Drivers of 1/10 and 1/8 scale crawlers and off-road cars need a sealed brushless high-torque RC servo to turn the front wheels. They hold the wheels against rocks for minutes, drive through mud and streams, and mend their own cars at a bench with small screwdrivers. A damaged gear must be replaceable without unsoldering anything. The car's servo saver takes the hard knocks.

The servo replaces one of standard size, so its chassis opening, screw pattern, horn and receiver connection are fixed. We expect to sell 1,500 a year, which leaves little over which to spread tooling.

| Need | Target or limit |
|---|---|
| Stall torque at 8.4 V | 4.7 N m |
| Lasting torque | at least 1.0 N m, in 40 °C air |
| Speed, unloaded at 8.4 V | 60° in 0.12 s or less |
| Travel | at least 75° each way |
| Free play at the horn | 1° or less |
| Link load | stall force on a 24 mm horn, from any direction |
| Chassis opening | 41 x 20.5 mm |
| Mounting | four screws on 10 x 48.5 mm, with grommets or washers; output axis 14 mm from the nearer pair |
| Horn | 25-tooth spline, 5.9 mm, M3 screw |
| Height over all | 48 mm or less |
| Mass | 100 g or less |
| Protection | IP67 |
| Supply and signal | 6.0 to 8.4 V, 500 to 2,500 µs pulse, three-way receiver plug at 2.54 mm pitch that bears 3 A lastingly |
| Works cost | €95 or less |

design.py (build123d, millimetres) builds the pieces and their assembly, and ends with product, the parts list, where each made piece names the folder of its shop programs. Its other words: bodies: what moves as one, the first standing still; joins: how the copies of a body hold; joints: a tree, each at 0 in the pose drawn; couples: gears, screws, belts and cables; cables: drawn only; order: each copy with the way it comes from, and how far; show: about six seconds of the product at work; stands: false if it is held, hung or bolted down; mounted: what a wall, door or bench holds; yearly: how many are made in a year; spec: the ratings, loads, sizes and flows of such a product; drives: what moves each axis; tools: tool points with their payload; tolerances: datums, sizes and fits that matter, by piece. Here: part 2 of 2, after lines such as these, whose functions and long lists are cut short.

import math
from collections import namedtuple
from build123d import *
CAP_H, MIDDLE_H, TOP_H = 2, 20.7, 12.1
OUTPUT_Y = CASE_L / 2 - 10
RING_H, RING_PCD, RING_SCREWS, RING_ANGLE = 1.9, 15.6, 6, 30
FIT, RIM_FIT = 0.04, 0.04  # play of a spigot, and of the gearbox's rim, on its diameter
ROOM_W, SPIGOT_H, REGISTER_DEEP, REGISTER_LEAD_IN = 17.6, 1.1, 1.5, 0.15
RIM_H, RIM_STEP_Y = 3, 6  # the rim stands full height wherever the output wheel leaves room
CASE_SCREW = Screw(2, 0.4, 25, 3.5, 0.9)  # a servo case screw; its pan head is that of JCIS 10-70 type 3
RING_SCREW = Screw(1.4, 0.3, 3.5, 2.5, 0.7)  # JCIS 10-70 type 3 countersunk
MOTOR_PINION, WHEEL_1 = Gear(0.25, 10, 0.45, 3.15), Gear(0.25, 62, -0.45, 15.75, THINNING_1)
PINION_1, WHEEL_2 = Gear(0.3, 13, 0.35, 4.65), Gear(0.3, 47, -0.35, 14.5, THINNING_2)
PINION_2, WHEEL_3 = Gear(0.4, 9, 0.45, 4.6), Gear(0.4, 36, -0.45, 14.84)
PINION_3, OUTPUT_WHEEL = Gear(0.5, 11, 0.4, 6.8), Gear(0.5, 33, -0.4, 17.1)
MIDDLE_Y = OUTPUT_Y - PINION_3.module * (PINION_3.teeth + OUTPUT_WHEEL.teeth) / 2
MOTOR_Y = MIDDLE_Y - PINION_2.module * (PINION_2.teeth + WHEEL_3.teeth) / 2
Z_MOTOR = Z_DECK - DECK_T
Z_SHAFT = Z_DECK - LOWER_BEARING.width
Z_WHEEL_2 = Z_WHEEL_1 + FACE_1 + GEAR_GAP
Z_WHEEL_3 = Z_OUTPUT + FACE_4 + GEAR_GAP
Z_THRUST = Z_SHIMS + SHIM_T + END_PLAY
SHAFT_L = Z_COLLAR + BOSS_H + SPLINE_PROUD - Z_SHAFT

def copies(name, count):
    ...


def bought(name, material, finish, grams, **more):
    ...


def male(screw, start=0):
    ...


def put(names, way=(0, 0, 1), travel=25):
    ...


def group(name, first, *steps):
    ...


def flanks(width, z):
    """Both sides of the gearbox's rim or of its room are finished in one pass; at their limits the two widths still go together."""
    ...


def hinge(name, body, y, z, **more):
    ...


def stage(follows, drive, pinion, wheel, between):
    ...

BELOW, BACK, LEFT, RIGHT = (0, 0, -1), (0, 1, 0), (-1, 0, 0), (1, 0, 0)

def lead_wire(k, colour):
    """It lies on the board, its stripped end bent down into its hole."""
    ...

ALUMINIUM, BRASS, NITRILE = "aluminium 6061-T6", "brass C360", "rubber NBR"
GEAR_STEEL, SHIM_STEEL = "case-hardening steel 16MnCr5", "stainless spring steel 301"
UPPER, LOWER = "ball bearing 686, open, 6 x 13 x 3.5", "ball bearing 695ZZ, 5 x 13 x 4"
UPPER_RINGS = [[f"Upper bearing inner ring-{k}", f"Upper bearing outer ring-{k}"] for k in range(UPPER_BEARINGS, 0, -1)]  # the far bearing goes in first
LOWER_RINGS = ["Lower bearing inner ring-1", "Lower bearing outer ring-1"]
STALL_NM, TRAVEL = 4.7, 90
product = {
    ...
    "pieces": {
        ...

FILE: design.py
        "Lower bearing inner ring": bought(LOWER, "bearing steel 100Cr6", "steel", 0.6),
        "Lower bearing outer ring": bought(LOWER, "bearing steel 100Cr6", "steel", 1.7),
        "Thrust shim": bought("shim washer 2.5 x 4 x 0.15, hard stainless", SHIM_STEEL, "steel", 0.009),
        "Rear shim": bought("shim washer 2 x 3 x 0.15, hard stainless", SHIM_STEEL, "steel", 0.005),
        "Output shim": bought("shim washer 6 x 7 x 0.15, hard stainless", SHIM_STEEL, "steel", 0.012),
        "Sensor magnet": bought("NdFeB disc magnet 4 x 2, magnetised across its diameter", "neodymium", "nickel", 0.19),
        "Case screw": bought("servo case screw M2 x 25, cross pan head 3.5 x 0.9, stainless", "stainless steel 304", "stainless steel", 0.6,
                             threads=male(CASE_SCREW, CASE_SCREW.length - 8)),
        "Ring screw": bought("countersunk precision screw M1.4 x 3.5, JCIS 10-70 type 3, stainless", "stainless steel 304", "stainless steel", 0.05,
                             threads=male(RING_SCREW, RING_SCREW.head_h)),
        "Motor screw": {"bought": "ISO7045 M1.6x4"},
        "Board screw": {"bought": "ISO7045 M1.6x4"},
        "Case O-ring": bought("O-ring 30 x 0.5, NBR 70", NITRILE, "black rubber", 0.03),
        "Screw O-ring": bought("O-ring 1.9 x 0.5, NBR 70", NITRILE, "black rubber", 0.002),
        "Shaft O-ring": bought("O-ring 5.8 x 1, NBR 70, greased", NITRILE, "black rubber", 0.02),
        "Thermal pad": bought("self-adhesive insulating thermal pad 1 mm, 3 W/m K", "silicone", "light grey rubber", 0.3),
        "Sensor socket": bought("socket strip 1 x 4 at 1.27, surface mount, 4.3 high, 1 A", "PA6", "black plastic", 0.08),
        "Sensor plug": bought("pin header 1 x 4 at 1.27, 2.5 bar, 1 A", "PA6", "black plastic", 0.07),
        "Receiver plug": bought("JR servo plug, 3 ways at 2.54, gold contacts, 3 A", "PA6", "black plastic", 0.6),
    },
    "bodies": {
        "case": ["Middle case-1"],
        "output shaft": ["Output gear-1", "Upper bearing inner ring-1", "Upper bearing inner ring-2", "Lower bearing inner ring-1", "Output shim-1", "Magnet stem-1", "Sensor magnet-1"],
        "third gear": ["Third pinion-1", "Third wheel-1"],
        "second gear": ["Second pinion-1", "Second wheel-1", "Rear shim-1"],
        "first gear": ["First pinion-1", "First wheel-1"],
        "motor shaft": ["Motor rotor-1", "Motor pinion-1"],
    },
    "joins": [
        ["Middle bush-1", "Middle case-1", "press"], ["Rear bush-1", "Middle case-1", "press"],
        ["Middle bush-2", "Top case-1", "press"], ["Rear bush-2", "Top case-1", "press"],
        ["First pinion-1", "First wheel-1", "press"], ["Second pinion-1", "Second wheel-1", "press"],
        ["Third pinion-1", "Third wheel-1", "press"], ["Motor pinion-1", "Motor rotor-1", "glue"],
        ["Upper bearing outer ring-1", "Top case-1", "press"], ["Upper bearing outer ring-2", "Top case-1", "press"], ["Lower bearing outer ring-1", "Middle case-1", "press"],
        ["Magnet stem-1", "Output gear-1", "press"], ["Sensor magnet-1", "Magnet stem-1", "glue"],
        ["Thermal pad-1", "Bottom cap-1", "glue"], ["Motor stator-1", "Main board-1", "solder"],
        ["Sensor plug-1", "Sensor board-1", "solder"], ["Sensor socket-1", "Main board-1", "solder"],
    ],
    "joints": [
        hinge("output", "output shaft", OUTPUT_Y, Z_THRUST, range=[-TRAVEL, TRAVEL]),
        hinge("gear 3", "third gear", MIDDLE_Y, Z_WHEEL_3),
        hinge("gear 2", "second gear", MOTOR_Y, Z_WHEEL_3),
        hinge("gear 1", "first gear", MIDDLE_Y, Z_WHEEL_2),
        hinge("rotor", "motor shaft", MOTOR_Y, Z_MOTOR),
    ],
    "couples": [
        stage("gear 3", "output", PINION_3, OUTPUT_WHEEL, ["Third pinion-1", "Output gear-1"]),
        stage("gear 2", "gear 3", PINION_2, WHEEL_3, ["Second pinion-1", "Third wheel-1"]),
        stage("gear 1", "gear 2", PINION_1, WHEEL_2, ["First pinion-1", "Second wheel-1"]),
        stage("rotor", "gear 1", MOTOR_PINION, WHEEL_1, ["Motor pinion-1", "First wheel-1"]),
    ],
    # At stall, held to 7.3 A, 24.6 mN m x 269 x 0.71 = 4.7 N m, for seconds only; at the lasting 2 A, 1.3 N m and 4 W of heat.
    # Running free, 23,200 rpm / 269 = 517 degrees a second, 0.116 s for 60 degrees. The firmware limits the travel; there is no stop.
    "drives": [{"joint": "output", "by": ["Motor stator-1", "Motor rotor-1"], "rated": 1.3, "peak": STALL_NM, "speed": 517, "brake": False}],
    "tools": [{"on": "Output gear-1", "at": [0, OUTPUT_Y, Z_SHAFT + SHAFT_L], "payload_kg": 5}],
    # VBAT: 6.0 to 8.4 V from the receiver, 2 A lasting, by the plug, the 20 AWG lead, J1 and the 10 A fuse F1 of the main board.
    # The plug is the receiver's standard and bears 3 A lastingly: the controller reads the shunt R1 through the amplifier U6, and allows more, up to the stall's 7.3 A, for 2 s.
    # +3V3: regulator U2 on the main board, 40 mA, for the controller, the shunt's amplifier, the Hall sensors and the angle chip.
    # Motor: three pins in J2, on six 12 A MOSFETs Q1 to Q6, whose gates the push-pull drivers U3 to U5 swing through the whole of VBAT.
    # Hall sensors: controller inputs, by five pins of the motor in J3.
    # Angle chip: I2C bus of the controller, by the header in J4. It reads all round, and the controller stores the neutral, so the magnet needs no clocking.
    # Command: pulse of 500 to 2500 us, by the lead's white core and a filter. Without it, or in a long stall, the firmware switches the bridge off.
    "cables": [lead_wire(k, colour) for k, colour in enumerate(("black", "red", "white"), -1)],
    # Teeth, pins, bearings and seals are greased; every screw takes low-strength thread locker
    "order": [
        {"put": ["Middle case-1"]},
        put(["Middle bush-1", "Rear bush-1"]),
        put(LOWER_RINGS),
        group("gear 1", "First wheel-1", put("First pinion-1")),
        {"put": ["@gear 1"], "path": [[0, 2.2, 0], [0, 0, 15]]},
        put("Middle pin-1"),
        group("motor", ["Motor stator-1", "Motor rotor-1"], put("Motor pinion-1")),
        put("@motor", BELOW, 30),
        put(copies("Motor screw", 2)),
        group("gear 2", "Second wheel-1", put("Second pinion-1")),
        put("@gear 2"),
        group("output", "Output gear-1", put("Magnet stem-1", BELOW), put("Sensor magnet-1", BELOW)),
        put("@output"),
        group("gear 3", "Third wheel-1", put("Third pinion-1", BELOW)),
        put("@gear 3"),
        put(["Thrust shim-1", "Rear shim-1", "Output shim-1"]),
        put("Case O-ring-2"),
        group("top", "Top case-1", put(["Middle bush-2", "Rear bush-2", "Shaft O-ring-1"], BELOW), *[put(rings, BELOW) for rings in UPPER_RINGS]),
        # A greased film sleeve covers the spline until the O-ring has passed over it and up the lead-in
        put("@top"),
        put("Red ring-1"),
        put(copies("Ring screw", RING_SCREWS)),
        group("sensor", "Sensor board-1", put("Sensor plug-1", BELOW)),
        put("@sensor", BELOW),
        put(["Board screw-1", "Board screw-2"], BELOW),
        # The board carries the finished lead and its grommet. It goes straight onto the header and the motor's pins, which are soldered from below;
        # with their four screws out, motor and board come out as one
        group("board", "Main board-1", put("Sensor socket-1")),
        put(["@board", "Grommet-1"], BELOW),
        put(["Board screw-3", "Board screw-4"], BELOW),
        group("cap", "Bottom cap-1", put(["Thermal pad-1", "Case O-ring-1"]), put(copies("Screw O-ring", 4), BELOW)),
        put("@cap", BELOW),
        put(copies("Case screw", 4), BELOW, 30),
        put("Receiver plug-1", LEFT),
    ],
    "show": [
        {"move": {"output": 60}, "seconds": 1},
        {"move": {"output": -60}, "seconds": 1.5},
        {"move": {"output": TRAVEL}, "seconds": 1.2},
        {"move": {"output": -TRAVEL}, "seconds": 1.5},
        {"move": {"output": 0}, "seconds": 0.8},
    ],
    "tolerances": {"Top case": flanks(ROOM_W, RIM_H / 2), "Middle case": flanks(ROOM_W - RIM_FIT, MIDDLE_H + RIM_H / 2)},
    "stands": False,
    "mounted": ["Top case-1"],
    "spec": {
        "grams": 86,
        "volts": 8.4,
        "ip": 67,
        "loads": [{"joint": "output", "newton_metres": STALL_NM}],
    },
}
